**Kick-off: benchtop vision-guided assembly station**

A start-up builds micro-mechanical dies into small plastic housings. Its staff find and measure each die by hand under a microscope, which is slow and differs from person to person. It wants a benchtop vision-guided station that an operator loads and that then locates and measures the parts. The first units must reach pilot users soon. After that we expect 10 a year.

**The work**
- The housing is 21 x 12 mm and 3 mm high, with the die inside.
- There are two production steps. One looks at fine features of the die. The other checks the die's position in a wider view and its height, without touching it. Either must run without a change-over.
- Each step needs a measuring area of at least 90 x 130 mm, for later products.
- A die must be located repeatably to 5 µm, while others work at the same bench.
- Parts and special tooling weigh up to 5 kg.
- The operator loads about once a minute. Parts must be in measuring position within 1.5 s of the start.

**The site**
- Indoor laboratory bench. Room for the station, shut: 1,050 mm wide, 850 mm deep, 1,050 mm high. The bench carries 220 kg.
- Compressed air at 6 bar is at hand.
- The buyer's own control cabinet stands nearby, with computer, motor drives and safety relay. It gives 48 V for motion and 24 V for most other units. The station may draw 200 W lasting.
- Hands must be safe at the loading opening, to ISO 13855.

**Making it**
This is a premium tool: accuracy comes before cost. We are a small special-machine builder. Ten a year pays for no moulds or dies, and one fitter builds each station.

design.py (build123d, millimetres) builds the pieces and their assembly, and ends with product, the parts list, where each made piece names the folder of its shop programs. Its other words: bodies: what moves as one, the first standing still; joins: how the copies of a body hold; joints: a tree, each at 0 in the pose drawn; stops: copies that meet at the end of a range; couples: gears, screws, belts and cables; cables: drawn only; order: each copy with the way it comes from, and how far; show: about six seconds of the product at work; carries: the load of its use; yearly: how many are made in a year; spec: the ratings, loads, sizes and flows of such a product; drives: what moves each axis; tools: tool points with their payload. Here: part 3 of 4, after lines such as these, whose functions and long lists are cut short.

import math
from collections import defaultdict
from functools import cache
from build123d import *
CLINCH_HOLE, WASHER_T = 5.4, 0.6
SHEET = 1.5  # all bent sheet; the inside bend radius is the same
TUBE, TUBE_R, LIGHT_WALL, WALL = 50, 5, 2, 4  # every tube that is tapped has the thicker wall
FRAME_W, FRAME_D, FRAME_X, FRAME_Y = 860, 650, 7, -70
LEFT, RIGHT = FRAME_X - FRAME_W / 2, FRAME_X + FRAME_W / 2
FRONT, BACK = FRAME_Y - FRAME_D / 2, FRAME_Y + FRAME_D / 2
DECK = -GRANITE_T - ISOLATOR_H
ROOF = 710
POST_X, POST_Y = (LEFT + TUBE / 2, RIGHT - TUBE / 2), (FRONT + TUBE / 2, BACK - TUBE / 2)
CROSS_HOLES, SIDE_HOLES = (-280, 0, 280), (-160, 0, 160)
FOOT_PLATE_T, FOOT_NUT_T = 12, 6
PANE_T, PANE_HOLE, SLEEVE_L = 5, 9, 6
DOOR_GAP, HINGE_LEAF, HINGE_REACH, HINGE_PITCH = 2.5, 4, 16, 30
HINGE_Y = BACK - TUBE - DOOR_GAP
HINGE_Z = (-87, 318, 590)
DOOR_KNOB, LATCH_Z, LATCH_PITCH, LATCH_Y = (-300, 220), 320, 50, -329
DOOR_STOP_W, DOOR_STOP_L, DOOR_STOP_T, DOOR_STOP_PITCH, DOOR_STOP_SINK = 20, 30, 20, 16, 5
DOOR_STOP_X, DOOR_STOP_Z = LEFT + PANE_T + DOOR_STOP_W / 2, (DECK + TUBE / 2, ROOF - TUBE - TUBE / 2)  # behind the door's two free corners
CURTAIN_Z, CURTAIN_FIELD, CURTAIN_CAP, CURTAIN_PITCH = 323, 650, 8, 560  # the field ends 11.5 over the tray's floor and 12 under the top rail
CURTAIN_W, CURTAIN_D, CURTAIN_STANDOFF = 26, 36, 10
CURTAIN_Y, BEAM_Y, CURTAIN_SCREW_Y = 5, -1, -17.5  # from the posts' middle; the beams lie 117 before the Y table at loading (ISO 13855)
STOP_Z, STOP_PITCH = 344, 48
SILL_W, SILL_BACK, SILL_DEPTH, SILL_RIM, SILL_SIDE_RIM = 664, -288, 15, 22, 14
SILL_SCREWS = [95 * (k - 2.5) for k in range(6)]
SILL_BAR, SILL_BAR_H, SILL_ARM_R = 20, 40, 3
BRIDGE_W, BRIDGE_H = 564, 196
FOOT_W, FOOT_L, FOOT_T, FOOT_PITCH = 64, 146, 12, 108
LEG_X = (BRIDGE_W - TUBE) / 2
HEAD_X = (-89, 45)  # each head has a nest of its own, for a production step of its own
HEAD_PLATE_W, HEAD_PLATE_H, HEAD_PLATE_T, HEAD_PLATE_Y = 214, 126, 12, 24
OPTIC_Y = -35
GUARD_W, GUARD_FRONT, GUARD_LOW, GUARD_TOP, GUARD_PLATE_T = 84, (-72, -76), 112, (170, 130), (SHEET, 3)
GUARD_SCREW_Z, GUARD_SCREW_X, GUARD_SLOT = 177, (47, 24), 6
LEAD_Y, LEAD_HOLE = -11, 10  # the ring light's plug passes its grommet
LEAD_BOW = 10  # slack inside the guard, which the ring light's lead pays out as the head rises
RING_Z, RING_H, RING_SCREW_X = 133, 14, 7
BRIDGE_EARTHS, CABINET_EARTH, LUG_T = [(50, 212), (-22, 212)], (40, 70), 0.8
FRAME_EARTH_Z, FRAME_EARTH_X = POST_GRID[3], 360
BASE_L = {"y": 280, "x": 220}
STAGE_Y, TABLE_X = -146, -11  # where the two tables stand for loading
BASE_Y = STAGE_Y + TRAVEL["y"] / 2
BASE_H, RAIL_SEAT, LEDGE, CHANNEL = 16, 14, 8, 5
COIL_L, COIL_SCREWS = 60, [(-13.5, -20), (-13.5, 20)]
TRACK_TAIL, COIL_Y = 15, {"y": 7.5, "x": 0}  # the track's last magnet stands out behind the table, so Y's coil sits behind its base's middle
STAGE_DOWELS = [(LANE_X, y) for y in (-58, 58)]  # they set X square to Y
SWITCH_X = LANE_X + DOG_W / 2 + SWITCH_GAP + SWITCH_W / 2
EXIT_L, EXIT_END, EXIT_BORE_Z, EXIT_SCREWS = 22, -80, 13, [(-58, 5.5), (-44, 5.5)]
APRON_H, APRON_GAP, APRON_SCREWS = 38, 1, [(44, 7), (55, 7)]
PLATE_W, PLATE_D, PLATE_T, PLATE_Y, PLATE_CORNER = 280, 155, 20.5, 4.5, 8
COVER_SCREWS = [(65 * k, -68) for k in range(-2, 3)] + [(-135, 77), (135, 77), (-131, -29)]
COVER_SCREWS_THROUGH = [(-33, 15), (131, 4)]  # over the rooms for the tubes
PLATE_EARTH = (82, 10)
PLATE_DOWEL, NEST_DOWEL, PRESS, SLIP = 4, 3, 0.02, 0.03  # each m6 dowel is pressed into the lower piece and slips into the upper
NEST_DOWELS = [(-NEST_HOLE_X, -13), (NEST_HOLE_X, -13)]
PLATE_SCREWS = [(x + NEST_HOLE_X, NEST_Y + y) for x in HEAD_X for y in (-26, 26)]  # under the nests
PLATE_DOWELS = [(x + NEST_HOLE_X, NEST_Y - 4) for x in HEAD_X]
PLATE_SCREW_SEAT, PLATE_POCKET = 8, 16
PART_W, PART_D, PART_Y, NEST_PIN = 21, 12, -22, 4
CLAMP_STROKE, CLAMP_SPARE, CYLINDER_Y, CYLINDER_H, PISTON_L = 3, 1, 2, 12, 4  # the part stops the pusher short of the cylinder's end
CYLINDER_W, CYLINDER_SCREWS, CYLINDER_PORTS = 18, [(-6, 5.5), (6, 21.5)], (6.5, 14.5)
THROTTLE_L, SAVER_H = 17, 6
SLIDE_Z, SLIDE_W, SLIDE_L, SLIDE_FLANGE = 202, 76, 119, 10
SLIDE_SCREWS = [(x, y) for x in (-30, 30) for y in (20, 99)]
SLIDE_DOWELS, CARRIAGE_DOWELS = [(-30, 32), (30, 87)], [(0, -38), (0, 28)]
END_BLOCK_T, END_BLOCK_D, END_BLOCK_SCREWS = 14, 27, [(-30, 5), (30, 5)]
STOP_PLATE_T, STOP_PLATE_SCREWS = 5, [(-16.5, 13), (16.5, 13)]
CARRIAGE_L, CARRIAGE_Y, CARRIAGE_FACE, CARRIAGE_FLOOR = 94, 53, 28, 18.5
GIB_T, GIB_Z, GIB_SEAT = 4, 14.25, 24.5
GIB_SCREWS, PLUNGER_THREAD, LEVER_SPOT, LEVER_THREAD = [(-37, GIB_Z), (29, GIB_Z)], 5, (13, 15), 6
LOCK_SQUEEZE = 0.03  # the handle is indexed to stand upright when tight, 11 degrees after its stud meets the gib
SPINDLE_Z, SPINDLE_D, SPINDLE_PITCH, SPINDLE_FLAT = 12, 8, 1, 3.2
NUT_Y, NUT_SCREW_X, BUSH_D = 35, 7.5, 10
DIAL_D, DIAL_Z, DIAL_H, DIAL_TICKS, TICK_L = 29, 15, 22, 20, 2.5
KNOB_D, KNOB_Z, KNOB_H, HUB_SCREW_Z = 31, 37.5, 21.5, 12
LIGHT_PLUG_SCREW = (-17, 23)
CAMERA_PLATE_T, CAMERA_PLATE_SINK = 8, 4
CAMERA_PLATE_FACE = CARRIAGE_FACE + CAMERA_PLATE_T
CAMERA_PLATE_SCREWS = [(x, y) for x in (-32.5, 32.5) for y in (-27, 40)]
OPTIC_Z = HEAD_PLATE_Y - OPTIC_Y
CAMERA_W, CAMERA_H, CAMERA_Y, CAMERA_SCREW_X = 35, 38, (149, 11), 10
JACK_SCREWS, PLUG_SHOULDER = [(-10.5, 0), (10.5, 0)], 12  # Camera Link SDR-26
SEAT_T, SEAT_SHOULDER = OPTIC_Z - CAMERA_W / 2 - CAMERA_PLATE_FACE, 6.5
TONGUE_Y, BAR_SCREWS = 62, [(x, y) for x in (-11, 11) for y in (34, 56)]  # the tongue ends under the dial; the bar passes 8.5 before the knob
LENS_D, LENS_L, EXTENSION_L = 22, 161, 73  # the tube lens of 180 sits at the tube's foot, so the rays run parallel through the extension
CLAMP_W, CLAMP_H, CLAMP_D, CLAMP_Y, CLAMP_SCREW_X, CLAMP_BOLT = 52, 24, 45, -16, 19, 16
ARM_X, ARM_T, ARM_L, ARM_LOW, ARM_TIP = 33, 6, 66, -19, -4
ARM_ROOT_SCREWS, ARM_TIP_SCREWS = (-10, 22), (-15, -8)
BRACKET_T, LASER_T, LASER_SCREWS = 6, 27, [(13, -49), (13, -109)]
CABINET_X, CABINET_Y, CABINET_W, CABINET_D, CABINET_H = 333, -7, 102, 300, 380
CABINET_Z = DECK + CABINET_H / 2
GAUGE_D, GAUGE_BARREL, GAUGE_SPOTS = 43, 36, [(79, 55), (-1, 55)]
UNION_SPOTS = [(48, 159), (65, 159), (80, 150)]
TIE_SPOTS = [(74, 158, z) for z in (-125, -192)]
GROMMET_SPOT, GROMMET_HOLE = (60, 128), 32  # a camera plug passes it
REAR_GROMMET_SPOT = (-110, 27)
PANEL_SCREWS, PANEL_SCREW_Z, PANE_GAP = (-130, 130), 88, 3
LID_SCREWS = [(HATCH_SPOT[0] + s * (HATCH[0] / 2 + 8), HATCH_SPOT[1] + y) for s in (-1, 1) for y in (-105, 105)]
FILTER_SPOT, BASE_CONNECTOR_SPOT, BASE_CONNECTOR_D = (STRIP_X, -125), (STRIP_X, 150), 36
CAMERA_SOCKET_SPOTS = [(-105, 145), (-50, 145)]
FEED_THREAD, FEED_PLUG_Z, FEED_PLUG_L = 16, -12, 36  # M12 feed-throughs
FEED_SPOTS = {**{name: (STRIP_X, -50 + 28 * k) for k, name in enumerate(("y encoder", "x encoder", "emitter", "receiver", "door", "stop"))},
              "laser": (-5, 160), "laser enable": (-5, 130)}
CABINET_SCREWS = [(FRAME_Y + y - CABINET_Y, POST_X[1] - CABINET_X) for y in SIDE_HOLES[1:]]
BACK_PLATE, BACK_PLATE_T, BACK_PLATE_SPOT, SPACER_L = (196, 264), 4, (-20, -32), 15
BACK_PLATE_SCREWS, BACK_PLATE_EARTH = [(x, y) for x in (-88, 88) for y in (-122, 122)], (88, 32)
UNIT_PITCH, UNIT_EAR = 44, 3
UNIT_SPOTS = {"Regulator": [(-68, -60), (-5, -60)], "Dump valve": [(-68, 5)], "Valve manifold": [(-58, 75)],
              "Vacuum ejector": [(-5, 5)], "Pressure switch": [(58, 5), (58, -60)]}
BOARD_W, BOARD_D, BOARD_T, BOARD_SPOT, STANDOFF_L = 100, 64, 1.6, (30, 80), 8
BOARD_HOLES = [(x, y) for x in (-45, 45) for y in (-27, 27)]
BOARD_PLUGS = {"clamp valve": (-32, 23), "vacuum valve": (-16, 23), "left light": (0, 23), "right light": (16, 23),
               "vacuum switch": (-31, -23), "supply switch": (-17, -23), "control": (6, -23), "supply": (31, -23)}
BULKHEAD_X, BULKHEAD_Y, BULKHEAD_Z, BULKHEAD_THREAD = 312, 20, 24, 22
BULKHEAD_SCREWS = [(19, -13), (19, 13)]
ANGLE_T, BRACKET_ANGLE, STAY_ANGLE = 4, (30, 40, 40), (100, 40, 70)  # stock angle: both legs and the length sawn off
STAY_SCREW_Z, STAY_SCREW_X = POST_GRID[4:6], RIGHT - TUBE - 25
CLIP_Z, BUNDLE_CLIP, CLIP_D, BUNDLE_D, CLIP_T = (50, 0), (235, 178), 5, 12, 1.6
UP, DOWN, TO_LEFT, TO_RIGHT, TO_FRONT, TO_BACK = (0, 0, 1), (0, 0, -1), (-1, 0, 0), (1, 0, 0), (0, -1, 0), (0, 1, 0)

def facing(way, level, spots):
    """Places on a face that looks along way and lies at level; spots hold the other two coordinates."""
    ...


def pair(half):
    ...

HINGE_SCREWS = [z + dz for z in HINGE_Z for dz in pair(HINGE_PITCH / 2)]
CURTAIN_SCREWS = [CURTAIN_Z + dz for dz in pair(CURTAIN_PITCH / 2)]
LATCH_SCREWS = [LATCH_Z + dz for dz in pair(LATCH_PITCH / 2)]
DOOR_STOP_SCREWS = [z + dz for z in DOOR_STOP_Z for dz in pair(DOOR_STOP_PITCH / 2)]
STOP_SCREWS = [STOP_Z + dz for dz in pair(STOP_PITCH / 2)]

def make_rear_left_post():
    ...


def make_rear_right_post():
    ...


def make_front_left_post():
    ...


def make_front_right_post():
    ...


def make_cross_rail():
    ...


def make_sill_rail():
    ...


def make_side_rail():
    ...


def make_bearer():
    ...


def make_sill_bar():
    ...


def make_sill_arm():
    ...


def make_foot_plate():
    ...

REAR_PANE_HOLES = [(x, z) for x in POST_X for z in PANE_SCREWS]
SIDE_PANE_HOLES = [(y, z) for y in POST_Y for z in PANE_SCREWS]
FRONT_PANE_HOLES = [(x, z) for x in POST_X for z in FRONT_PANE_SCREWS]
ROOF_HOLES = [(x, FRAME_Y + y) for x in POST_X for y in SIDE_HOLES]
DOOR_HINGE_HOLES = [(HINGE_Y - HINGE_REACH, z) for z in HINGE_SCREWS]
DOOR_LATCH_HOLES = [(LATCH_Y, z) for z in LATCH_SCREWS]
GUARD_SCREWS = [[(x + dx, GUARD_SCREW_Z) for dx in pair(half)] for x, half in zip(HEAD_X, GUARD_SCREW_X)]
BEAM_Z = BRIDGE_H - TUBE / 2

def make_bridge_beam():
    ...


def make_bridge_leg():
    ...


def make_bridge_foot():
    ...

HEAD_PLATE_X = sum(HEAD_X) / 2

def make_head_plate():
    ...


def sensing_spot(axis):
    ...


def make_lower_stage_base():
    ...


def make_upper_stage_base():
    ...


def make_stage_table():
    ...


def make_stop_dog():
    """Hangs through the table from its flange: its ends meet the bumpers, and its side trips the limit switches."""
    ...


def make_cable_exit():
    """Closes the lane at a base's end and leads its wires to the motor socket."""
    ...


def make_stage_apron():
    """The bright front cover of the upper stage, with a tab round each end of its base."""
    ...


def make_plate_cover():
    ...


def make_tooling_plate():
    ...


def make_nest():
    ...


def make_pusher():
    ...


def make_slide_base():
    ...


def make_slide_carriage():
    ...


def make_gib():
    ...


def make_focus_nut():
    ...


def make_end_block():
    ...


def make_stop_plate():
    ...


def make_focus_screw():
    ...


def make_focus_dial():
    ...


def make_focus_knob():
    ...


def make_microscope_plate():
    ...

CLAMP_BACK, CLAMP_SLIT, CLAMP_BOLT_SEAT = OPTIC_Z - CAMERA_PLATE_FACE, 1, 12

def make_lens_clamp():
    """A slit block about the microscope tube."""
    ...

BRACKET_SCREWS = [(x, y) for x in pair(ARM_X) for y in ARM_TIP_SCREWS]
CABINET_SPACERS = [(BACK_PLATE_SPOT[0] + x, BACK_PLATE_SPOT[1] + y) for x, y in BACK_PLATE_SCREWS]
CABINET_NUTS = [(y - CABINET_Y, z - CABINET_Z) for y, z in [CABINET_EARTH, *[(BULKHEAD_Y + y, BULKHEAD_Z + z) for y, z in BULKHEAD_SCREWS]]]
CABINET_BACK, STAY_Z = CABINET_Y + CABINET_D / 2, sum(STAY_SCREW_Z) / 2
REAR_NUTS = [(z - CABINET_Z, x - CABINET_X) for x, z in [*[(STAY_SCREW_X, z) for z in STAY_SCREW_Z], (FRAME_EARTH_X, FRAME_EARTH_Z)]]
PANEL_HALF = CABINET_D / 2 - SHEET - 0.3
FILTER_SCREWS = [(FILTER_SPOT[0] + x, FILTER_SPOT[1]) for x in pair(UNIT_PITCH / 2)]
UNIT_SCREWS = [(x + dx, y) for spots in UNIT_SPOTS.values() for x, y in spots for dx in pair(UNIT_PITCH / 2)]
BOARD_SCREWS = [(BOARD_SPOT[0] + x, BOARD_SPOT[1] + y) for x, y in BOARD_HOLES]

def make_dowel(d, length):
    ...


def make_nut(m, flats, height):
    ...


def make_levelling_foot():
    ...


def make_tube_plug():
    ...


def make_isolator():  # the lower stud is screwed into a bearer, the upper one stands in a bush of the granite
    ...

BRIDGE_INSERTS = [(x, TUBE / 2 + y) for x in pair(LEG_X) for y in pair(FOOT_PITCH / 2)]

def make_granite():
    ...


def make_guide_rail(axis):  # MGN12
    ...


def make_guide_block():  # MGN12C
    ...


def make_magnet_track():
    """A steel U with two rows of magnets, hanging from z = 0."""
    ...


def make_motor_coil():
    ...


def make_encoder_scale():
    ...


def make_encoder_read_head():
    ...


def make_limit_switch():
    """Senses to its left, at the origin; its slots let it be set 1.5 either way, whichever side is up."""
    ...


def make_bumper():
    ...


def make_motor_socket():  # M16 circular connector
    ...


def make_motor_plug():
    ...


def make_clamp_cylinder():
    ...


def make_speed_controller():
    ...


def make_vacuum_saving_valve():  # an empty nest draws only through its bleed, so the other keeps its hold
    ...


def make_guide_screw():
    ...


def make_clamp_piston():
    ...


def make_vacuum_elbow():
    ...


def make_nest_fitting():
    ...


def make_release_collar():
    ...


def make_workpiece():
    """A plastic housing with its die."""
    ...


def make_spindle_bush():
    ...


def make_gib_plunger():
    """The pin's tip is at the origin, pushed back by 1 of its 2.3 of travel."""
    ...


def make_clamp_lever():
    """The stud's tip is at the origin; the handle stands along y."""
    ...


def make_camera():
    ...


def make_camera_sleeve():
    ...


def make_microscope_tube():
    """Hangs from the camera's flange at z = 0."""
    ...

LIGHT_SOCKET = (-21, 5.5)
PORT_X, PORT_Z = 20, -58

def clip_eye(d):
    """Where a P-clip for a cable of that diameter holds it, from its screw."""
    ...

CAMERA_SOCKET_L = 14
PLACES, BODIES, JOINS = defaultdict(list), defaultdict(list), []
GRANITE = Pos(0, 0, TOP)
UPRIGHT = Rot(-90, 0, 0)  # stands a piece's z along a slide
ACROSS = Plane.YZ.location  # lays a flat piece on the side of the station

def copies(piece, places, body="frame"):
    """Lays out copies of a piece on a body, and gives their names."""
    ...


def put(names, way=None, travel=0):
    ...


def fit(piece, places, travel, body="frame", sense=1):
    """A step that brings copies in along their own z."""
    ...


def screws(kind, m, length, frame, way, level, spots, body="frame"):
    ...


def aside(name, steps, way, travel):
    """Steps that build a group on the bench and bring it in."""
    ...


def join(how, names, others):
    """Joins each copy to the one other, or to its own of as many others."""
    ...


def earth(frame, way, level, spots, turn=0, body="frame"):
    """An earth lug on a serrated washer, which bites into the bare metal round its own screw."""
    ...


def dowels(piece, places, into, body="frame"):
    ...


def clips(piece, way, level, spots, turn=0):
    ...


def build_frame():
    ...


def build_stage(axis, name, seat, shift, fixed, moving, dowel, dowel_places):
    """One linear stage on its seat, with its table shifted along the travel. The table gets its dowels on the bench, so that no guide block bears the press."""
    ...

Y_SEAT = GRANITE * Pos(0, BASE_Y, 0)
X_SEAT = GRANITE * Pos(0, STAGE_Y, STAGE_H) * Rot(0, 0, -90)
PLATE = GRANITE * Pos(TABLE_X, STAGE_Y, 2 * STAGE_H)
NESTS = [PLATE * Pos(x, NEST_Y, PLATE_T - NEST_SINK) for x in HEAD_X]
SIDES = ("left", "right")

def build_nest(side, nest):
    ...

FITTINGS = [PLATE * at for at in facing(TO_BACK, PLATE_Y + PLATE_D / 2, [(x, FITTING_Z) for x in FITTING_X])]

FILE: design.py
def build_tooling():
    body = "x carriage"
    plate = copies("Tooling plate", [PLATE], body)
    pins = dowels("Nest dowel", [nest * Pos(x, y, -9) for nest in NESTS for x, y in NEST_DOWELS], plate, body)
    fittings = copies("Nest fitting", FITTINGS, body) + copies("Release collar", [at * Pos(0, 0, 11) for at in FITTINGS], body)
    return [put(copies("Stage apron", [X_SEAT], "y carriage"), TO_FRONT, 50),
            *[screws("Button", 3, 6, X_SEAT, way, way[1] * (BASE_L["x"] / 2 + SHEET), APRON_SCREWS, "y carriage") for way in (TO_FRONT, TO_BACK)],
            *aside("tooling plate", [put(plate), pins], UP, 40), screws("Cap", 5, 16, PLATE, UP, PLATE_SCREW_SEAT, PLATE_SCREWS, body), put(fittings, TO_BACK, 30),
            *earth(PLATE, TO_BACK, PLATE_Y + PLATE_D / 2, [PLATE_EARTH], 180, body),
            fit("Plate cover", [PLATE * Pos(0, 0, PLATE_T)], 20, body), screws("Button", 3, 6, PLATE, UP, PLATE_T + SHEET, COVER_SCREWS + COVER_SCREWS_THROUGH, body),
            *[step for side, nest in zip(SIDES, NESTS) for step in build_nest(side, nest)]]


SLIDES = [GRANITE * Pos(x, HEAD_PLATE_Y, SLIDE_Z) * Rot(90, 0, 0) for x in HEAD_X]
CARRIAGES = [slide * Pos(0, CARRIAGE_Y, 0) for slide in SLIDES]
SPINDLES = [slide * Pos(0, SLIDE_L, SPINDLE_Z) * UPRIGHT for slide in SLIDES]
LEVERS = [at * facing(TO_RIGHT, GIB_SEAT - LOCK_SQUEEZE, [LEVER_SPOT])[0] for at in CARRIAGES]
CAMERAS = [at * Pos(0, y, OPTIC_Z) * UPRIGHT for at, y in zip(CARRIAGES, CAMERA_Y)]


def build_slide(k):
    side, slide, carriage, spindle = SIDES[k], SLIDES[k], CARRIAGES[k], SPINDLES[k]
    head, knob = f"{side} head", f"{side} spindle"
    end_block, bush = fit("End block", [slide * Pos(0, SLIDE_L, 0) * UPRIGHT], 70), fit("Spindle bush", [spindle * Pos(0, 0, END_BLOCK_T)], 20)
    join("press", bush["put"], end_block["put"])
    steps = [put(copies("Slide base", [slide])),
             *aside(f"{side} carriage", [put(copies("Slide carriage", [carriage], head)), put(copies("Focus nut", [carriage * Pos(0, NUT_Y, SPINDLE_Z) * UPRIGHT], head), TO_BACK, 30),
                                         screws("Cap", 3, 10, carriage, UP, CARRIAGE_FACE - 4, [(x, NUT_Y) for x in pair(NUT_SCREW_X)], head),
                                         dowels("Carriage dowel", [carriage * Pos(x, y, CARRIAGE_FACE - 6) for x, y in CARRIAGE_DOWELS], [f"Slide carriage-{k + 1}"], head)], UP, 130),
             put(copies("Gib", [carriage], head), UP, 130), fit("Gib plunger", [carriage * at for at in facing(TO_RIGHT, GIB_SEAT, GIB_SCREWS)], 30, head),
             fit("Stop plate", [slide * UPRIGHT], 20, sense=-1), screws("Countersunk", 3, 10, slide, TO_FRONT, -STOP_PLATE_T, STOP_PLATE_SCREWS),
             fit("Focus screw", [spindle * Pos(0, 0, -0.05)], 60, knob), *aside(f"{side} end block", [put(end_block["put"]), bush], UP, 70),
             screws("Cap", 4, 16, slide, TO_BACK, SLIDE_L + END_BLOCK_T - 4, END_BLOCK_SCREWS),
             fit("Focus dial", [spindle * Pos(0, 0, DIAL_Z)], 50, knob), fit("Focus knob", [spindle * Pos(0, 0, KNOB_Z)], 30, knob),
             screws("Thread-locked set", 4, 10, spindle, TO_FRONT, -SPINDLE_FLAT - 10, [(0, z + HUB_SCREW_Z) for z in (DIAL_Z, KNOB_Z)], knob),
             fit("Clamp lever", [LEVERS[k]], 30, f"{side} lever")]
    return [dowels("Slide dowel", [slide * Pos(x, y, -9) for x, y in SLIDE_DOWELS], ["Head plate-1"]),
            *aside(f"{side} slide", steps, TO_FRONT, 80), screws("Cap", 5, 20, slide, DOWN, -HEAD_PLATE_T, SLIDE_SCREWS)]


def camera_plugs(places, body="frame"):
    plug = fit("Camera plug", places, 20, body)
    plug["put"] += copies("Jack screw", [place * at for place in places for at in facing(UP, PLUG_SHOULDER, JACK_SCREWS)], body)
    return plug


def camera_copies(k):
    return [name for piece in ("Camera", "Camera sleeve") for name in copies(piece, [CAMERAS[k]], f"{SIDES[k]} head")]


def fix_camera(k, length, seat):
    head = f"{SIDES[k]} head"
    return [screws("Cap", 3, length, CARRIAGES[k], DOWN, seat, [(x, CAMERA_Y[k]) for x in pair(CAMERA_SCREW_X)], head), camera_plugs([CAMERAS[k] * Pos(0, 0, CAMERA_H / 2)], head)]


def build_guard(k, name, plate_name, way, *fittings):
    hood = copies(name, [GRANITE * Pos(HEAD_X[k], OPTIC_Y, GUARD_TOP[k]) * Rot(0, 180, 0)])
    plate = copies(plate_name, [GRANITE * Pos(HEAD_X[k], 0, GUARD_SCREW_Z) * Rot(90, 0, 0)])
    join("weld", hood, plate)  # TIG
    return [*aside(name.lower(), [put(plate), put(hood, TO_FRONT, 20), *fittings], way, 80), screws("Button", 4, 8, GRANITE, TO_FRONT, -GUARD_PLATE_T[k], GUARD_SCREWS[k])]


def build_microscope():
    head, carriage = "left head", CARRIAGES[0]
    flange_at, clamp_at = CAMERAS[0] * Pos(0, 0, -CAMERA_H / 2), carriage * Pos(0, CLAMP_Y, OPTIC_Z) * UPRIGHT
    clamp, tube = copies("Lens clamp", [clamp_at], head), fit("Microscope tube", [flange_at], 200, head)
    join("clamp", clamp, tube["put"])
    steps = [put(copies("Microscope plate", [carriage * Pos(0, 0, CARRIAGE_FACE)], head)), put(clamp, TO_FRONT, 30),
             screws("Cap", 4, 10, carriage, DOWN, CARRIAGE_FACE + CAMERA_PLATE_SINK + 0.5, [(x, CLAMP_Y) for x in pair(CLAMP_SCREW_X)], head),
             fit("Camera bar", [carriage * Pos(0, 0, CAMERA_PLATE_FACE)], 30, head), screws("Cap", 3, 12, carriage, UP, CAMERA_PLATE_FACE + SEAT_T, BAR_SCREWS, head),
             *aside("tube", [put(tube["put"]), put(camera_copies(0), UP, 20)], UP, 200),
             *fix_camera(0, 12, CAMERA_PLATE_FACE), screws("Cap", 4, 20, clamp_at, TO_RIGHT, CLAMP_BOLT_SEAT, [(-CLAMP_BOLT, 0)], head),
             fit("Objective extension", [flange_at * Pos(0, 0, -LENS_L)], 30, head, -1), fit("Objective", [flange_at * Pos(0, 0, -LENS_L - EXTENSION_L)], 30, head, -1)]
    light = [fit("Lead grommet", [GRANITE * Pos(HEAD_X[0], LEAD_Y, GUARD_TOP[0] - SHEET)], 10), fit("Ring light", [GRANITE * Pos(HEAD_X[0], OPTIC_Y, RING_Z)], 40, sense=-1),
             screws("Button", 3, 6, GRANITE, TO_BACK, 0, [(HEAD_X[0] + x, RING_Z) for x in pair(RING_SCREW_X)])]
    connector = carriage * facing(TO_RIGHT, SLIDE_W / 2, [LIGHT_PLUG_SCREW])[0]
    socket = [put(copies("Light connector", [connector], head)), fit("Light plug", [connector * at for at in facing(TO_FRONT, LIGHT_SOCKET[0], [(0, LIGHT_SOCKET[1])])], 10, head)]
    return [*aside("microscope", steps, TO_FRONT, 80), screws("Cap", 4, 16, carriage, UP, CAMERA_PLATE_FACE, CAMERA_PLATE_SCREWS, head),
            *aside("light connector", socket, TO_RIGHT, 30), screws("Cap", 3, 10, carriage, TO_RIGHT, SLIDE_W / 2 + 5, [LIGHT_PLUG_SCREW], head),
            *build_guard(0, "Light guard", "Guard plate", DOWN, *light)]


def build_laser_head():
    head, carriage = "right head", CARRIAGES[1]
    flange_at, nose = CAMERAS[1] * Pos(0, 0, -CAMERA_H / 2), carriage * Pos(0, 0, CAMERA_PLATE_FACE + ARM_L)
    # The lens is screwed into its camera and clocked on the bench, before it has its light.
    lens = [put(camera_copies(1)), fit("Telecentric lens", [flange_at], 20, head, -1), fit("Spot light", [flange_at * Pos(PORT_X, 0, PORT_Z)], 15, head)]
    steps = [put(copies("Camera plate", [carriage * Pos(0, 0, CARRIAGE_FACE)], head)), *aside("lens", lens, TO_FRONT, 60), *fix_camera(1, 16, CARRIAGE_FACE + CAMERA_PLATE_SINK),
             put(copies("Laser arm", [carriage * Pos(x, 0, CAMERA_PLATE_FACE) * Rot(0, -90, 0) for x in pair(ARM_X)], head), TO_FRONT, 60),
             screws("Cap", 3, 10, carriage, DOWN, CARRIAGE_FACE + CAMERA_PLATE_SINK, [(x, y) for x in pair(ARM_X) for y in ARM_ROOT_SCREWS], head)]
    laser = [put(copies("Laser sensor", [nose], head)), fit("Laser bracket", [nose], 20, head), screws("Cap", 3, 12, nose, UP, BRACKET_T, LASER_SCREWS, head)]
    return [*build_guard(1, "Laser guard", "Laser guard plate", TO_FRONT),
            *aside("camera head", steps, TO_FRONT, 100), screws("Cap", 4, 16, carriage, UP, CAMERA_PLATE_FACE, CAMERA_PLATE_SCREWS, head),
            *aside("laser", laser, TO_FRONT, 60), screws("Cap", 3, 12, nose, UP, BRACKET_T, BRACKET_SCREWS, head)]


def build_bridge():
    middle = GRANITE * Pos(0, TUBE / 2, 0)
    beam = copies("Bridge beam", [middle * Pos(0, 0, BEAM_Z)])
    legs = copies("Bridge leg", [middle * Rot(0, 0, turn) * Pos(-LEG_X, 0, FOOT_T) * Rot(0, -90, 0) for turn in (0, 180)])
    feet = copies("Bridge foot", [middle * Pos(x, 0, 0) for x in pair(LEG_X)])
    plate = copies("Head plate", [GRANITE * Pos(HEAD_PLATE_X, HEAD_PLATE_Y + HEAD_PLATE_T, BRIDGE_H) * Rot(90, 0, 0)])
    join("weld", legs + plate, beam)  # MIG; the mitres are ground flush, and the bridge is stress-relieved before its soles, slide face and holes are cut
    join("weld", feet, legs)
    steps = [put(beam), put(legs, DOWN, 60), put(feet, DOWN, 20), put(plate, UP, 20), *build_slide(0), *build_microscope(), *build_slide(1), *build_laser_head()]
    return [*aside("bridge", steps, UP, 700), screws("Countersunk", 10, 30, GRANITE, UP, FOOT_T, BRIDGE_INSERTS),
            *earth(GRANITE, TO_BACK, HEAD_PLATE_Y + HEAD_PLATE_T, BRIDGE_EARTHS), *clips("Bundle clip", TO_BACK, TUBE, [BUNDLE_CLIP], -90)]


CABINET = GRANITE * Pos(CABINET_X, CABINET_Y, CABINET_Z) * ACROSS
PANEL = CABINET * Pos(*BACK_PLATE_SPOT, SHEET + SPACER_L + BACK_PLATE_T)
BOARD = PANEL * Pos(*BOARD_SPOT, STANDOFF_L)
SERVICE = CABINET * Pos(0, 0, CABINET_W)
BULKHEAD = GRANITE * Pos(BULKHEAD_X, BULKHEAD_Y, BULKHEAD_Z)


INSIDE = Pos(0, 0, -SHEET) * Rot(180, 0, 0)  # a nut behind a wall


def build_service_panel():
    panel, inward = copies("Service panel", [SERVICE]), Rot(180, 0, 0)
    nuts = [fit("Clinch nut", [SERVICE * at for at in facing((-s, 0, 0), s * (PANEL_HALF - SHEET), [(y, PANEL_SCREW_Z - CABINET_W) for y in PANEL_SCREWS])], 20) for s in pair(1)]
    nuts.append(fit("Clinch nut", [SERVICE * Pos(*spot) * INSIDE for spot in LID_SCREWS + FILTER_SCREWS], 20))
    join("press", [name for step in nuts for name in step["put"]], panel)
    connector, sockets, feeds = [[SERVICE * Pos(*spot) for spot in spots] for spots in ([BASE_CONNECTOR_SPOT], CAMERA_SOCKET_SPOTS, FEED_SPOTS.values())]
    return [put(panel), *nuts, fit("Air filter", [SERVICE * Pos(*FILTER_SPOT)], 30), screws("Button", 4, 8, SERVICE, UP, UNIT_EAR, FILTER_SCREWS),
            fit("Base connector", connector, 30), fit("Camera socket", sockets, 30), fit("Panel nut", [at * INSIDE for at in connector + sockets], 20),
            fit("Feed-through", feeds, 30), fit("Feed-through nut", [at * INSIDE for at in feeds], 25),
            camera_plugs([at * Pos(0, 0, -CAMERA_SOCKET_L) * inward for at in sockets]), fit("Sensor plug", [at * Pos(0, 0, FEED_PLUG_Z) * inward for at in feeds], 15)]

def build_cabinet():
    unions = [CABINET * at for at in facing(DOWN, 0, UNION_SPOTS)]
    gauges = [CABINET * at for at in facing(TO_LEFT, -CABINET_D / 2, GAUGE_SPOTS)]
    shell, socket = copies("Cabinet", [CABINET]), BULKHEAD * Rot(90, 0, 0)
    wall_nuts = fit("Clinch nut", [CABINET * at for at in facing(UP, SHEET, CABINET_NUTS)], 110)
    rear_nuts = fit("Clinch nut", [CABINET * at for at in facing(TO_LEFT, CABINET_D / 2 - SHEET, REAR_NUTS)], 20)
    join("press", wall_nuts["put"] + rear_nuts["put"], shell)
    bulkheads, branches = fit("Bulkhead union", unions, 30), fit("Branch union", [at * Rot(0, 0, 90) for at in unions], 20)
    join("press", branches["put"], bulkheads["put"])  # the unions' collets grip the stems
    dials = [name for piece, turn in (("Gauge", 0), ("Gauge dial", 0), ("Gauge pointer", 40), ("Gauge window", 0)) for name in copies(piece, [at * Rot(0, 0, turn) for at in gauges])]
    panel = [put(copies("Back plate", [PANEL * Pos(0, 0, -BACK_PLATE_T)])), *[fit(unit, [PANEL * Pos(*spot) for spot in spots], 50) for unit, spots in UNIT_SPOTS.items()],
             screws("Cap", 3, 8, PANEL, UP, UNIT_EAR, UNIT_SCREWS), fit("Board standoff", [PANEL * Pos(*spot) for spot in BOARD_SCREWS], 50),
             fit("Driver board", [BOARD], 50), fit("Lock washer", [BOARD * at for at in facing(UP, BOARD_T, BOARD_HOLES)], 20),
             screws("Button", 3, 6, BOARD, UP, BOARD_T + WASHER_T, BOARD_HOLES), *earth(PANEL, UP, 0, [BACK_PLATE_EARTH], 90)]
    steps = [put(shell), wall_nuts, rear_nuts,
             fit("Plate spacer", [CABINET * Pos(x, y, SHEET) for x, y in CABINET_SPACERS], 110), screws("Button", 4, 8, CABINET, DOWN, 0, CABINET_SPACERS),
             *aside("back plate", panel, TO_RIGHT, 110), screws("Button", 4, 10, PANEL, UP, 0, BACK_PLATE_SCREWS),
             bulkheads, fit("Union nut", [at * INSIDE for at in unions], 110), put(dials, TO_FRONT, 40), fit("Panel nut", [at * INSIDE for at in gauges], 30),
             fit("Grommet", [CABINET * Pos(*GROMMET_SPOT)], 20, sense=-1),
             fit("Grommet", [CABINET * at for at in facing(TO_RIGHT, CABINET_D / 2 - SHEET, [REAR_GROMMET_SPOT])], 20),
             put(copies("Connector bracket", [BULKHEAD * Pos(CABINET_X - BULKHEAD_X, 0) * Rot(0, 0, 90)]), TO_LEFT, 20),
             screws("Button", 4, 8, BULKHEAD, TO_LEFT, CABINET_X - BULKHEAD_X - ANGLE_T, BULKHEAD_SCREWS),
             fit("Stage socket", [socket], 30, sense=-1), fit("Socket nut", [socket], 30), fit("Conduit plug", [socket * Pos(0, 0, 6)], 30),
             *earth(GRANITE, TO_LEFT, CABINET_X, [CABINET_EARTH]), *earth(GRANITE, TO_BACK, CABINET_BACK, [(FRAME_EARTH_X, FRAME_EARTH_Z)], -90)]
    return [*earth(GRANITE, TO_LEFT, RIGHT - TUBE, [(POST_Y[1], FRAME_EARTH_Z)]),
            *aside("cabinet", steps, TO_RIGHT, 200), screws("Button", 4, 8, CABINET, TO_BACK, SHEET - CABINET_H / 2, CABINET_SCREWS), branches,
            *aside("service panel", build_service_panel(), TO_RIGHT, 70),
            *[screws("Button", 4, 8, CABINET, (s, 0, 0), s * CABINET_D / 2, [(y, PANEL_SCREW_Z) for y in PANEL_SCREWS]) for s in pair(1)],
            put(copies("Cabinet stay", [GRANITE * Pos(RIGHT - TUBE, CABINET_BACK, STAY_Z) * Rot(0, 0, 90)]), TO_LEFT, 60),
            screws("Button", 4, 8, GRANITE, TO_BACK, CABINET_BACK + ANGLE_T, [(STAY_SCREW_X, z) for z in STAY_SCREW_Z]),
            screws("Button", 4, 10, GRANITE, TO_LEFT, RIGHT - TUBE - ANGLE_T, [(POST_Y[1], z) for z in STAY_SCREW_Z])]


HINGES = [GRANITE * Pos(LEFT - HINGE_LEAF, HINGE_Y, z) for z in HINGE_Z]
STOP_STATION = GRANITE * Pos(POST_X[1], FRONT, STOP_Z) * Rot(90, 0, 0)


def sleeves(way, face, holes, body="frame"):
    """A sleeve in each hole of a pane that lies on that face, so that no screw or nut bears on the acrylic."""
    return fit("Pane sleeve", [GRANITE * at for at in facing(way, face + sum(way) * SLEEVE_L, holes)], 20, body)


def fix_pane(way, face, holes, body="frame"):
    return [sleeves(way, face, holes, body), screws("Button", 4, 12, GRANITE, way, face + sum(way) * SLEEVE_L, holes, body)]


def build_guarding():
    inner = (LEFT + TUBE, RIGHT - TUBE)
    curtains = [put(copies(f"Light curtain {role}", [GRANITE * Pos(x, POST_Y[0], CURTAIN_Z)]), TO_FRONT, 60) for role, x in zip(("emitter", "receiver"), inner)]
    door = [put(copies("Door pane", [GRANITE * Pos(LEFT, 0, 0) * ACROSS], "door")),
            fit("Door actuator", [GRANITE * Pos(LEFT + PANE_T, LATCH_Y, LATCH_Z) * ACROSS], 20, "door"), *fix_pane(TO_LEFT, LEFT + PANE_T, DOOR_LATCH_HOLES, "door"),
            fit("Door knob", [GRANITE * at for at in facing(TO_LEFT, LEFT, [DOOR_KNOB])], 20, "door"), *fix_pane(TO_RIGHT, LEFT, [DOOR_KNOB], "door"),
            put(copies("Hinge post leaf", HINGES) + copies("Hinge door leaf", HINGES, "door"), TO_LEFT, 20),
            sleeves(TO_RIGHT, LEFT, DOOR_HINGE_HOLES, "door"), screws("Countersunk", 4, 16, GRANITE, TO_LEFT, LEFT - HINGE_LEAF, DOOR_HINGE_HOLES, "door"),
            fit("Hinge lock nut", [GRANITE * at for at in facing(TO_RIGHT, LEFT + SLEEVE_L, DOOR_HINGE_HOLES)], 20, "door")]
    return [fit("Sill tray", [GRANITE * Pos(FRAME_X, SILL_BACK, -SILL_DEPTH)], 40),
            screws("Button", 4, 8, GRANITE, UP, 0, [(FRAME_X + x, SILL_BACK - SILL_BAR / 2) for x in SILL_SCREWS]),
            screws("Button", 4, 8, GRANITE, UP, SHEET - SILL_DEPTH, [(FRAME_X + x, POST_Y[0]) for x in CROSS_HOLES]),
            *curtains, *[screws("Button", 4, 8, GRANITE, way, x + 3 * way[0], [(POST_Y[0] + CURTAIN_SCREW_Y, z) for z in CURTAIN_SCREWS]) for x, way in zip(inner, (TO_RIGHT, TO_LEFT))],
            put(copies("Stop station", [STOP_STATION]) + copies("Emergency stop button", [STOP_STATION * Pos(0, 0, 60)]), TO_FRONT, 30),
            fit("Cap screw M4x10", [GRANITE * at for at in facing(TO_FRONT, FRONT - 5, [(POST_X[1], z) for z in STOP_SCREWS])], 100),
            fit("Door switch", [GRANITE * at for at in facing(TO_BACK, FRONT + TUBE, [(POST_X[0], LATCH_Z)])], 30),
            screws("Cap", 4, 10, GRANITE, TO_BACK, FRONT + TUBE + 5, [(POST_X[0], z) for z in LATCH_SCREWS]),
            fit("Door stop", [GRANITE * at for at in facing(TO_BACK, FRONT + TUBE, [(DOOR_STOP_X, z) for z in DOOR_STOP_Z])], 30),
            screws("Cap", 4, 20, GRANITE, TO_BACK, FRONT + TUBE + DOOR_STOP_T - DOOR_STOP_SINK, [(DOOR_STOP_X, z) for z in DOOR_STOP_SCREWS]),
            *[step for way, level in ((UP, DECK), (DOWN, ROOF - TUBE)) for step in (
                fit("Door stop", [GRANITE * at for at in facing(way, level, [(DOOR_STOP_X, FRAME_Y)])], 30),
                screws("Cap", 4, 20, GRANITE, way, level + way[2] * (DOOR_STOP_T - DOOR_STOP_SINK), [(DOOR_STOP_X, FRAME_Y + y) for y in pair(DOOR_STOP_PITCH / 2)]))],
            *clips("Cable clip", TO_BACK, FRONT + TUBE, [(POST_X[0], z) for z in CLIP_Z]), *clips("Cable clip", TO_FRONT, FRONT, [(POST_X[1], z) for z in CLIP_Z], 180),
            *aside("door", door, TO_LEFT, 60), screws("Countersunk", 4, 16, GRANITE, TO_LEFT, LEFT - HINGE_LEAF, [(HINGE_Y + HINGE_REACH, z) for z in HINGE_SCREWS]),
            fit("Rear pane", [GRANITE * Pos(0, BACK + PANE_T, 0) * Rot(90, 0, 0)], 20, sense=-1), *fix_pane(TO_BACK, BACK, REAR_PANE_HOLES),
            fit("Side pane", [GRANITE * Pos(RIGHT, 0, 0) * ACROSS], 20), *fix_pane(TO_RIGHT, RIGHT, SIDE_PANE_HOLES),
            fit("Cabinet lid", [SERVICE], 40), screws("Button", 4, 8, SERVICE, UP, SHEET, LID_SCREWS),
            fit("Front pane", [GRANITE * Pos(0, FRONT, 0) * Rot(90, 0, 0)], 20), *fix_pane(TO_FRONT, FRONT, FRONT_PANE_HOLES),
            fit("Roof pane", [GRANITE * Pos(0, 0, ROOF)], 20), *fix_pane(UP, ROOF, ROOF_HOLES)]


ORDER = [*build_frame(),
         *build_stage("y", "Lower", Y_SEAT, STAGE_Y - BASE_Y, "frame", "y carriage", "Stage dowel", [X_SEAT * Pos(x, y, -9) for x, y in STAGE_DOWELS]),
         *build_stage("x", "Upper", X_SEAT, TABLE_X, "y carriage", "x carriage", "Plate dowel", [PLATE * Pos(x, y, -9) for x, y in PLATE_DOWELS]),
         *build_tooling(), *build_bridge(), *build_cabinet(), *build_guarding()]


# ======================================================================== Cables and tubes
CABLES = []
JET, GREY, CLEAR, BLUE, GREEN = "black rubber", "#7c8089 rubber", "#d5d8c4 plastic", "#2b62b0 plastic", "#2f9a5c plastic"


def run(body, frame, *points):
    """A stretch of cable that a body carries."""
    return [(body, (frame * Pos(point)).position) for point in points]


def fixed(*points):
    return run("frame", GRANITE, *points)


def cable(d, finish, *runs):
    way = [point for some in runs for point in some]
    steps = [(b - a).normalized() for (_, a), (_, b) in zip(way, way[1:])]
    headings = [(before + after).normalized() for before, after in zip(steps[:1] + steps, steps + steps[-1:])]
    CABLES.append({"d": d, "finish": finish, "through": [[body, [round(v, 2) for v in at], [round(v, 3) for v in to]] for (body, at), to in zip(way, headings)]})


def in_bundle(k, count, r):
    return r * math.cos(2 * math.pi * k / count), r * math.sin(2 * math.pi * k / count)


def tie(body, frame, d):
    cable(1.6, "white plastic", run(body, frame, *[(*in_bundle(k, 8, d / 2 + 0.8), 0) for k in range(9)]))


def through_clips(places, d=CLIP_D, u=0, v=0):
    x, z = clip_eye(d)
    return [point for at in places for point in run("frame", at, *[(x + u, y, z + v) for y in pair(9)])]


def along_beam(k):
    return through_clips(PLACES["Bundle clip"], BUNDLE_D, *[(1.6, 2.6), (1.6, -2.6), (-2.9, 1.6), (-2.6, -2.2)][k])


def to_socket(k, spot, plug_end):
    """Through the upper grommet and across the cabinet, into a plug behind the service panel."""
    x, y = [at + off for at, off in zip(GROMMET_SPOT, in_bundle(k, 6, 8))]
    u, v = spot
    return run("frame", CABINET, (x, y, -16), (x, y, 2), (x - 20, y, 22), (u + 20, v, 26), (u, v, CABINET_W + plug_end - 5), (u, v, CABINET_W + plug_end))


def to_camera_socket(k):
    return to_socket(k, CAMERA_SOCKET_SPOTS[k], -CAMERA_SOCKET_L - 38)


def to_laser_socket(k, name):
    return to_socket(k, FEED_SPOTS[name], FEED_PLUG_Z - FEED_PLUG_L)


def to_feed_through(name):
    """Through the rear grommet and up the cabinet's rear corner, into its own plug."""
    u, v = in_bundle(list(FEED_SPOTS).index(name), 6, 7)
    (high, deep), (x, y), end = REAR_GROMMET_SPOT, FEED_SPOTS[name], CABINET_W + FEED_PLUG_Z - FEED_PLUG_L
    return run("frame", CABINET, *[(CABINET_D / 2 + out, high + v, deep + u) for out in (14, -4)], (x + 12 + v, high + 28, deep - 8 + u), (x + 4 + v, y - 22, deep - 6 + u), (x, y, end - 6), (x, y, end))


def lug_tail(k, body="frame"):
    """A wire's way out of an earth lug."""
    return run(body, PLACES["Earth lug"][k], (10, 0, 2.4), (20, 0, 2.4))


def board_plug(name):
    return run("frame", BOARD, (*BOARD_PLUGS[name], BOARD_T), (*BOARD_PLUGS[name], 22))


def to_board(k, name):
    x, y = [at + off for at, off in zip(GROMMET_SPOT, in_bundle(k, 6, 8))]
    return run("frame", CABINET, (x, y, -16), (x, y, 6), (x - 6, y - 10, 45), (x - 30, y - 34, 64)) + board_plug(name)[::-1]


def to_stage_socket(k):
    u, v = in_bundle(k, 2, 4.5)
    return run("frame", BULKHEAD, (u, 92, v), (u, 70, v))


def wire_heads():
    cable(5, JET, run("left head", GRANITE, (HEAD_X[0], OPTIC_Y, 460), (-91, -35, 470), (-120, -28, 488), (-152, -17, 468)),
          fixed((-167, 12, 386), (-141, 52, 288), (-60, 64, 212), (100, 62, 206), (190, 57, 196)), along_beam(1), to_camera_socket(1))
    cable(5, JET, run("right head", GRANITE, (HEAD_X[1], OPTIC_Y, 322), (48, -35, 334), (98, -24, 372)),
          fixed((160, 2, 332), (176, 15, 298), (181, 30, 258), (150, 58, 200), (125, 85, 168), (150, 105, 160), (200, 64, 188)), along_beam(0), to_camera_socket(0))
    cable(4, GREY, run("right head", GRANITE, (HEAD_X[1] + PORT_X, OPTIC_Y, 219), (66, -35, 250), (72, -32, 298), (130, 0, 335)),
          fixed((171.5, 15, 298), (174, 34, 258), (142, 58, 200), (115, 90, 160), (150, 114, 150), (202, 63, 183)), along_beam(2), to_board(5, "right light"))
    tie("frame", GRANITE * Pos(174, 15, 298), 9)
    cable(6, "#3f4246 rubber", run("right head", GRANITE, (114, -66.5, 209), (122, -65, 215), (150, -54, 222)), fixed((204, -25, 226), (270, 24, 217)), to_laser_socket(2, "laser"))
    cable(4, GREY, run("right head", GRANITE, (126, -64.5, 172), (138, -62, 173)), fixed((205, -25, 198), (242, 14, 207), (290, 42, 202)), to_laser_socket(3, "laser enable"))
    bow = [(0, RING_Z + RING_H / 2), (2, 145), (LEAD_BOW, 152), (LEAD_BOW, 160), (2, 167), (0, 178)]
    cable(2, JET, fixed(*[(HEAD_X[0] - x, LEAD_Y, z) for x, z in bow], (-74, -9, 186)), run("left head", GRANITE, (-54, -8, 191), (-46, -4, 199), (-45.5, 1, 206)))
    cable(3, "#b9b9be rubber", run("left head", GRANITE, (-45, 0, 243), (-45, -1, 285), (-41, 4, 322)),
          fixed((-12, 30, 342), (22, 56, 300), (70, 72, 205), (150, 76, 186), (200, 57, 187)), along_beam(3), to_board(4, "left light"))


def wire_earth():
    """Tooling plate to bridge, bridge and frame to cabinet, cabinet to base connector. Each stage's base has the earth core of its motor cable."""
    tooling, bridge, head_plate, back_plate, wall, rear_wall, post = range(2, 9)
    cable(2.5, GREEN, lug_tail(tooling, "x carriage"), run("x carriage", PLATE, (52, 100, 10), (40, 150, 14)), fixed((22, 130, 150), (26, 80, 205), (14, 44, 212)), lug_tail(head_plate)[::-1])
    cable(2.5, GREEN, lug_tail(bridge), fixed((140, 44, 202), (210, 50, 214), (272, 47, 209), (296, 44, 172), (300, 42, 135)), lug_tail(wall)[::-1])
    cable(2.5, GREEN, lug_tail(rear_wall), fixed((366, 160, 100), (380, 212, 100)), lug_tail(post)[::-1])
    cable(2.5, GREEN, lug_tail(back_plate), run("frame", CABINET, (82, 60, 40), (96, 118, 58)), base_pin(3))


def base_pin(k):
    u, v = in_bundle(k, 4, 6)
    return run("frame", SERVICE, *[(BASE_CONNECTOR_SPOT[0] + u, BASE_CONNECTOR_SPOT[1] + v, z) for z in (-26, -14)])


def wire_stages():  # the leads in the lane are bonded to its floor, which is not drawn
    for k, (axis, seat, body) in enumerate((("y", Y_SEAT, "frame"), ("x", X_SEAT, "y carriage"))):
        end, switch, floor, coil = BASE_L[axis] / 2, sensing_spot(axis) - 24, LEDGE + 0.8, COIL_Y[axis]
        out = lambda dy, dz: [(x, end + EXIT_L / 2 + dy, EXIT_BORE_Z + dz) for x in (-36, EXIT_END + 3)]
        cable(3.5, JET, run(body, seat, *[(-10.5, y, 16) for y in (coil + COIL_L / 2, switch, end - 20)], (-16, end + 3, 16), *out(1.8, 0)))
        cable(1.5, JET, run(body, seat, (SWITCH_X, -switch, 10), (-18, 4 - switch, 10), *[(-21, coil + y, floor) for y in (-33, -28, 28, 33)], (-17, coil + 38, 11), (-11, coil + 43, 11),
                            *[(-11, y, 12) for y in (switch + 10, switch + 28)], (-18, end - 6, 16), *out(-1.8, 1.8)))
        turn_back = [(SWITCH_X, switch - y, z) for y, z in ((0, 14), (2, 14), (5.5, 15.5), (7, 19), (5.5, 22.5), (2, 24))]
        cable(1.5, JET, run(body, seat, *turn_back, *[(SWITCH_X, y, 21) for y in (switch + 14, end - 14)], (-19, end + 2, 18), *out(-2.2, 0)))
        cable(2, GREEN, lug_tail(k, body), run(body, seat, (-18, end + 4, 11), *out(-1.2, -2.2)))
    cable(7, GREY, run("y carriage", GRANITE, (121, -28, 53), (123, -16, 53), (152, 30, 48)), fixed((232, 112, 26), (280, 142, 22)), to_stage_socket(1))
    cable(4, GREY, run("y carriage", GRANITE, (18, -72, 50), (60, -70, 48), (100, -52, 51), (115.6, -25, 53), (148, 34, 44)),
          fixed((230, 118, 20), (290, 178, 12), (338, 190, -20)), to_feed_through("x encoder"))
    tie("y carriage", GRANITE * Pos(119, -25, 53) * Rot(90, 0, 0), 11)  # the plug's tail takes the pull of the read head's lead
    cable(7, JET, fixed((-118, 85, 13), (-137, 87, 12), (-172, 125, 5), (-120, 180, 4), (120, 184, 4), (275, 168, 14)), to_stage_socket(0))
    cable(4, JET, fixed((75, -48, 20), (75, -30, 17), (72, 60, 3), (85, 160, 3), (140, 176, 3), (290, 184, 5), (342, 196, -26)), to_feed_through("y encoder"))


def wire_guarding():
    reach, lead_z = CURTAIN_STANDOFF + CURTAIN_W / 2, CURTAIN_Z - (CURTAIN_FIELD + CURTAIN_CAP) / 2
    lead = lambda x: fixed(*[(x, POST_Y[0] + CURTAIN_Y + CURTAIN_D / 2 + y, lead_z) for y in (10, 18)])
    cable(5, JET, lead(LEFT + TUBE + reach), fixed((-338, -285, -22), (-313, -238, -6), (-310, -180, -3), (-309, -120, -25), (-309, 40, -25), (-309, 90, 2), (-280, 126, 5),
                                                   (-205, 178, 4), (-100, 190, 3), (130, 191, 3), (290, 190, 4), (314, 195, 3), (336, 200, -34)), to_feed_through("emitter"))
    cable(5, JET, fixed((POST_X[0], -333, LATCH_Z - 35), (POST_X[0], -334, LATCH_Z - 60)), through_clips(PLACES["Cable clip"][:2]),
          fixed((-384, -332, -75), (-360, -300, -130), (-340, -250, -180), (-280, 160, -185), (250, 185, -180), (330, 192, -110), (350, 186, -56)), to_feed_through("door"))
    cable(5, JET, lead(RIGHT - TUBE - reach), fixed((366, -304, -40), (364, -290, -120), (360, -250, -180), (350, 130, -185), (344, 190, -120), (348, 180, -48)), to_feed_through("receiver"))
    cable(5, GREY, run("frame", STOP_STATION, (-15, -46, 40), (-14, -58, 40)),
          fixed((420, -425, 270), (440, -408, 235), (440, -400, 140), (408, -399, 82)), through_clips(PLACES["Cable clip"][2:]),
          fixed((400, -405, -34), (392, -406, -90), (374, -408, -168), (368, -375, -195), (368, -300, -196), (366, 130, -195), (364, 194, -120), (364, 184, -58)), to_feed_through("stop"))
    cable(22, JET, run("frame", BULKHEAD, (0, -72, 0), (1, -100, 0)), fixed((319, -138, -4), (319, -160, -80), (319, -135, -160), (319, -65, -188), (319, 0, -188), (319, BACK, -188)))  # conduit to the controller


def pipe_nests():
    for n, nest in enumerate(NESTS):
        ports = [[(44, y, -7.5), (CYLINDER_W / 2 + THROTTLE_L, y, -CYLINDER_H / 2)] for y in CYLINDER_PORTS[::-1]]
        ports.append([(42, 10.5, -14), (16, 10.5, -14), (8, 2, -14), (8.5, -11, -13), (3.9, PART_Y + 3.9, -SAVER_H - 6)])
        # Each tube has a loop inside the plate, so that its nest lifts out.
        inner = [[(70 + 5 * k, 25, z), (74 + 4 * k, -15, z), (65 + k / 2, -24 - 3.5 * k, z), (56 - 3 * k, -15, z), (56 - 3 * k, 4 - 2 * k, z), *ports[k]] for k, z in enumerate((-8, -8, -14))]
        for k, (x, y) in enumerate(UNION_SPOTS):
            fitting, row, fan = FITTINGS[3 * n + k], 1 - 2 * n, 5 * k + 16 * n
            du, dv = in_bundle(row * (2.5 - k), 6, 4)
            tied = [(u + du, v + dv, w) for u, v, w in TIE_SPOTS]
            cable(4, CLEAR, run("frame", CABINET, *[(x, y + 4.6 * row, z) for z in (-60, -70)], *tied, (72 + 5 * k, 156 + 3 * row, -250)),
                  fixed((10 + fan, 120, 205), (-20 + fan, 165, 150)), run("x carriage", fitting, (-30 * n, -4, 70), (0, 0, 24), (0, 0, 8)))
            cable(2, CLEAR, run("x carriage", fitting, (0, 0, -10), (0, 0, -16)), run("x carriage", nest, *inner[k]))
    for spot in TIE_SPOTS:
        tie("frame", CABINET * Pos(spot), 12)


def fill_cabinet():
    """Air: shut-off valve and filter, then a regulator with its gauge for the clamps (dump valve, clamp valve) and one for the ejector (vacuum valve).
    Leads: board to valves, switches and base connector; the dump valve has its own, from the safety relay."""
    # The tubes end on the faces of the air units, whose fittings and tees are not drawn
    panel = lambda *points: run("frame", PANEL, *points)
    wall = lambda *points: run("frame", CABINET, *points)
    union = lambda k: wall((*UNION_SPOTS[k], 34), (*UNION_SPOTS[k], 14))
    gauge = lambda k: wall((45 - CABINET_D / 2, *GAUGE_SPOTS[k]), (30 - CABINET_D / 2, *GAUGE_SPOTS[k]))
    x, y = FILTER_SPOT
    cable(4, BLUE, run("frame", SERVICE, (x, y - 63, 18), (x, y - 90, 19), (x, y - 125, 34), (x, y - 140, 70)))  # drain, to a bottle by the bench
    cable(4, BLUE, run("frame", SERVICE, (x, y, -14), (x, y, -26)), panel((100, -100, 30), (62, -92, 18), (58, -75, 18)))
    for start, end in (((43, -60), (10, -60)), ((-20, -60), (-53, -60)), ((-68, -47), (-68, -8)), ((-64, 18), (-64, 55)), ((10, 5), (43, 5))):
        cable(4, BLUE, panel((*start, 16), (*end, 16)))
    cable(4, BLUE, panel((-16, -47, 14), (-18, -38, 14), (-36, -10, 14), (-40, 25, 14), (-50, 44, 14), (-51, 55, 14)))
    cable(4, BLUE, panel((-43, 61, 14), (-35, 58, 14), (-26, 38, 14), (-8, 25, 14), (-6, 14, 14)))
    cable(4, BLUE, panel((-78, -47, 34), (-79, -36, 38), (-76, 5, 66), (-66, 70, 62), (-60, 104, 54)), gauge(0))
    cable(4, BLUE, panel((-14, -47, 34), (-15, -36, 38), (-36, 14, 46), (-62, 31, 36)), gauge(1))
    for k, x in enumerate((-64, -52)):
        cable(4, BLUE, panel((x, 95, 12), (x, 120, 14), (x + 40, 178 + 8 * k, 18), (x + 108, 200 + 6 * k, 26)), union(k))
    cable(4, BLUE, panel((2, 5, 26), (2, 6, 40), (14, 50, 62), (78, 150, 40)), union(2))
    for name, x in (("clamp valve", -64), ("vacuum valve", -52)):
        cable(2.5, JET, board_plug(name), panel((x + 30, 100, 62), (x + 2, 96, 54), (x, 96, 42)))
    for name, (x, y) in zip(("vacuum switch", "supply switch"), UNIT_SPOTS["Pressure switch"]):
        cable(3, JET, board_plug(name), panel((x - 24, 30, 52), (x - 2, y - 8, 42), (x, y - 9, 28)))
    for k, name in enumerate(("supply", "control")):
        cable(3, JET, board_plug(name), wall((72 + 6 * k, 70, 70), (96 + 6 * k, 122, 62)), base_pin(k))
    cable(3, JET, panel((-68, 5, 44), (-66, 7, 56), (-20, 40, 70), (70, 130, 52)), base_pin(2))


wire_heads()
wire_earth()
wire_stages()
wire_guarding()
pipe_nests()
fill_cabinet()

if __name__ == "__main__":
    assembly = Compound(children=[
        *[at * make_front_left_post() for at in PLACES["Front left post"]],  # Front left post
        *[at * make_rear_left_post() for at in PLACES["Rear left post"]],  # Rear left post
        *[at * make_front_right_post() for at in PLACES["Front right post"]],  # Front right post
        *[at * make_rear_right_post() for at in PLACES["Rear right post"]],  # Rear right post
        *[at * make_side_rail() for at in PLACES["Side rail"]],  # Side rail
        *[at * make_cross_rail() for at in PLACES["Cross rail"]],  # Cross rail
        *[at * make_sill_rail() for at in PLACES["Sill rail"]],  # Sill rail
        *[at * make_bearer() for at in PLACES["Bearer"]],  # Bearer
        *[at * make_foot_plate() for at in PLACES["Foot plate"]],  # Foot plate
        *[at * make_sill_arm() for at in PLACES["Sill arm"]],  # Sill arm
        *[at * make_sill_bar() for at in PLACES["Sill bar"]],  # Sill bar
        *[at * make_tube_plug() for at in PLACES["Tube plug"]],  # Tube plug
        *[at * make_levelling_foot() for at in PLACES["Levelling foot"]],  # Levelling foot
        *[at * make_nut(12, 18, FOOT_NUT_T) for at in PLACES["Foot lock nut"]],  # Foot lock nut
        *[at * make_isolator() for at in PLACES["Isolator"]],  # Isolator
        *[at * make_granite() for at in PLACES["Granite"]],  # Granite
        *[at * make_guide_rail("y") for at in PLACES["Lower guide rail"]],  # Lower guide rail
        *[at * make_guide_block() for at in PLACES["Lower guide block"]],  # Lower guide block
        *[at * make_stage_table() for at in PLACES["Stage table"]],  # Stage table
        *[at * make_encoder_scale() for at in PLACES["Encoder scale"]],  # Encoder scale
        *[at * make_lower_stage_base() for at in PLACES["Lower stage base"]],  # Lower stage base
        *[at * make_motor_coil() for at in PLACES["Linear motor coil"]],  # Linear motor coil
        *[at * make_limit_switch() for at in PLACES["Limit switch"]],  # Limit switch
        *[at * make_bumper() for at in PLACES["Bumper"]],  # Bumper
        *[at * make_cable_exit() for at in PLACES["Cable exit"]],  # Cable exit
        *[at * make_motor_socket() for at in PLACES["Motor socket"]],  # Motor socket
        *[at * make_motor_plug() for at in PLACES["Motor plug"]],  # Motor plug
        *[at * make_magnet_track() for at in PLACES["Linear motor magnet track"]],  # Linear motor magnet track
        *[at * make_stop_dog() for at in PLACES["Stop dog"]],  # Stop dog
        *[at * make_dowel(PLATE_DOWEL, 16) for at in PLACES["Stage dowel"]],  # Stage dowel
        *[at * make_encoder_read_head() for at in PLACES["Encoder read head"]],  # Encoder read head
        *[at * make_guide_rail("x") for at in PLACES["Upper guide rail"]],  # Upper guide rail
        *[at * make_guide_block() for at in PLACES["Upper guide block"]],  # Upper guide block
        *[at * make_upper_stage_base() for at in PLACES["Upper stage base"]],  # Upper stage base
        *[at * make_dowel(PLATE_DOWEL, 16) for at in PLACES["Plate dowel"]],  # Plate dowel
        *[at * make_tooling_plate() for at in PLACES["Tooling plate"]],  # Tooling plate
        *[at * make_plate_cover() for at in PLACES["Plate cover"]],  # Plate cover
        *[at * make_dowel(NEST_DOWEL, 16) for at in PLACES["Nest dowel"]],  # Nest dowel
        *[at * make_nest_fitting() for at in PLACES["Nest fitting"]],  # Nest fitting
        *[at * make_release_collar() for at in PLACES["Release collar"]],  # Release collar
        *[at * make_stage_apron() for at in PLACES["Stage apron"]],  # Stage apron
        *[at * make_nest() for at in PLACES["Nest"]],  # Nest
        *[at * make_dowel(NEST_PIN, 10) for at in PLACES["Nest pin"]],  # Nest pin
        *[at * make_clamp_cylinder() for at in PLACES["Clamp cylinder"]],  # Clamp cylinder
        *[at * make_clamp_piston() for at in PLACES["Clamp piston"]],  # Clamp piston
        *[at * make_workpiece() for at in PLACES["Workpiece"]],  # Workpiece
        *[at * make_pusher() for at in PLACES["Pusher"]],  # Pusher
        *[at * make_guide_screw() for at in PLACES["Guide screw"]],  # Guide screw
        *[at * make_speed_controller() for at in PLACES["Speed controller"]],  # Speed controller
        *[at * make_vacuum_saving_valve() for at in PLACES["Vacuum saving valve"]],  # Vacuum saving valve
        *[at * make_vacuum_elbow() for at in PLACES["Vacuum elbow"]],  # Vacuum elbow
        *[at * make_bridge_beam() for at in PLACES["Bridge beam"]],  # Bridge beam
        *[at * make_bridge_leg() for at in PLACES["Bridge leg"]],  # Bridge leg
        *[at * make_bridge_foot() for at in PLACES["Bridge foot"]],  # Bridge foot
        *[at * make_head_plate() for at in PLACES["Head plate"]],  # Head plate
        *[at * make_end_block() for at in PLACES["End block"]],  # End block
        *[at * make_spindle_bush() for at in PLACES["Spindle bush"]],  # Spindle bush
        *[at * make_dowel(PLATE_DOWEL, 16) for at in PLACES["Slide dowel"]],  # Slide dowel
        *[at * make_slide_base() for at in PLACES["Slide base"]],  # Slide base
        *[at * make_slide_carriage() for at in PLACES["Slide carriage"]],  # Slide carriage
        *[at * make_focus_nut() for at in PLACES["Focus nut"]],  # Focus nut
        *[at * make_gib() for at in PLACES["Gib"]],  # Gib
        *[at * make_gib_plunger() for at in PLACES["Gib plunger"]],  # Gib plunger
        *[at * make_dowel(NEST_DOWEL, 12) for at in PLACES["Carriage dowel"]],  # Carriage dowel
        *[at * make_stop_plate() for at in PLACES["Stop plate"]],  # Stop plate
        *[at * make_focus_screw() for at in PLACES["Focus screw"]],  # Focus screw
        *[at * make_focus_dial() for at in PLACES["Focus dial"]],  # Focus dial
        *[at * make_focus_knob() for at in PLACES["Focus knob"]],  # Focus knob
        *[at * make_clamp_lever() for at in PLACES["Clamp lever"]],  # Clamp lever
        *[at * make_lens_clamp() for at in PLACES["Lens clamp"]],  # Lens clamp
        *[at * make_microscope_tube() for at in PLACES["Microscope tube"]],  # Microscope tube
        *[at * make_microscope_plate() for at in PLACES["Microscope plate"]],  # Microscope plate
        *[at * make_camera() for at in PLACES["Camera"]],  # Camera
        *[at * make_camera_sleeve() for at in PLACES["Camera sleeve"]],  # Camera sleeve
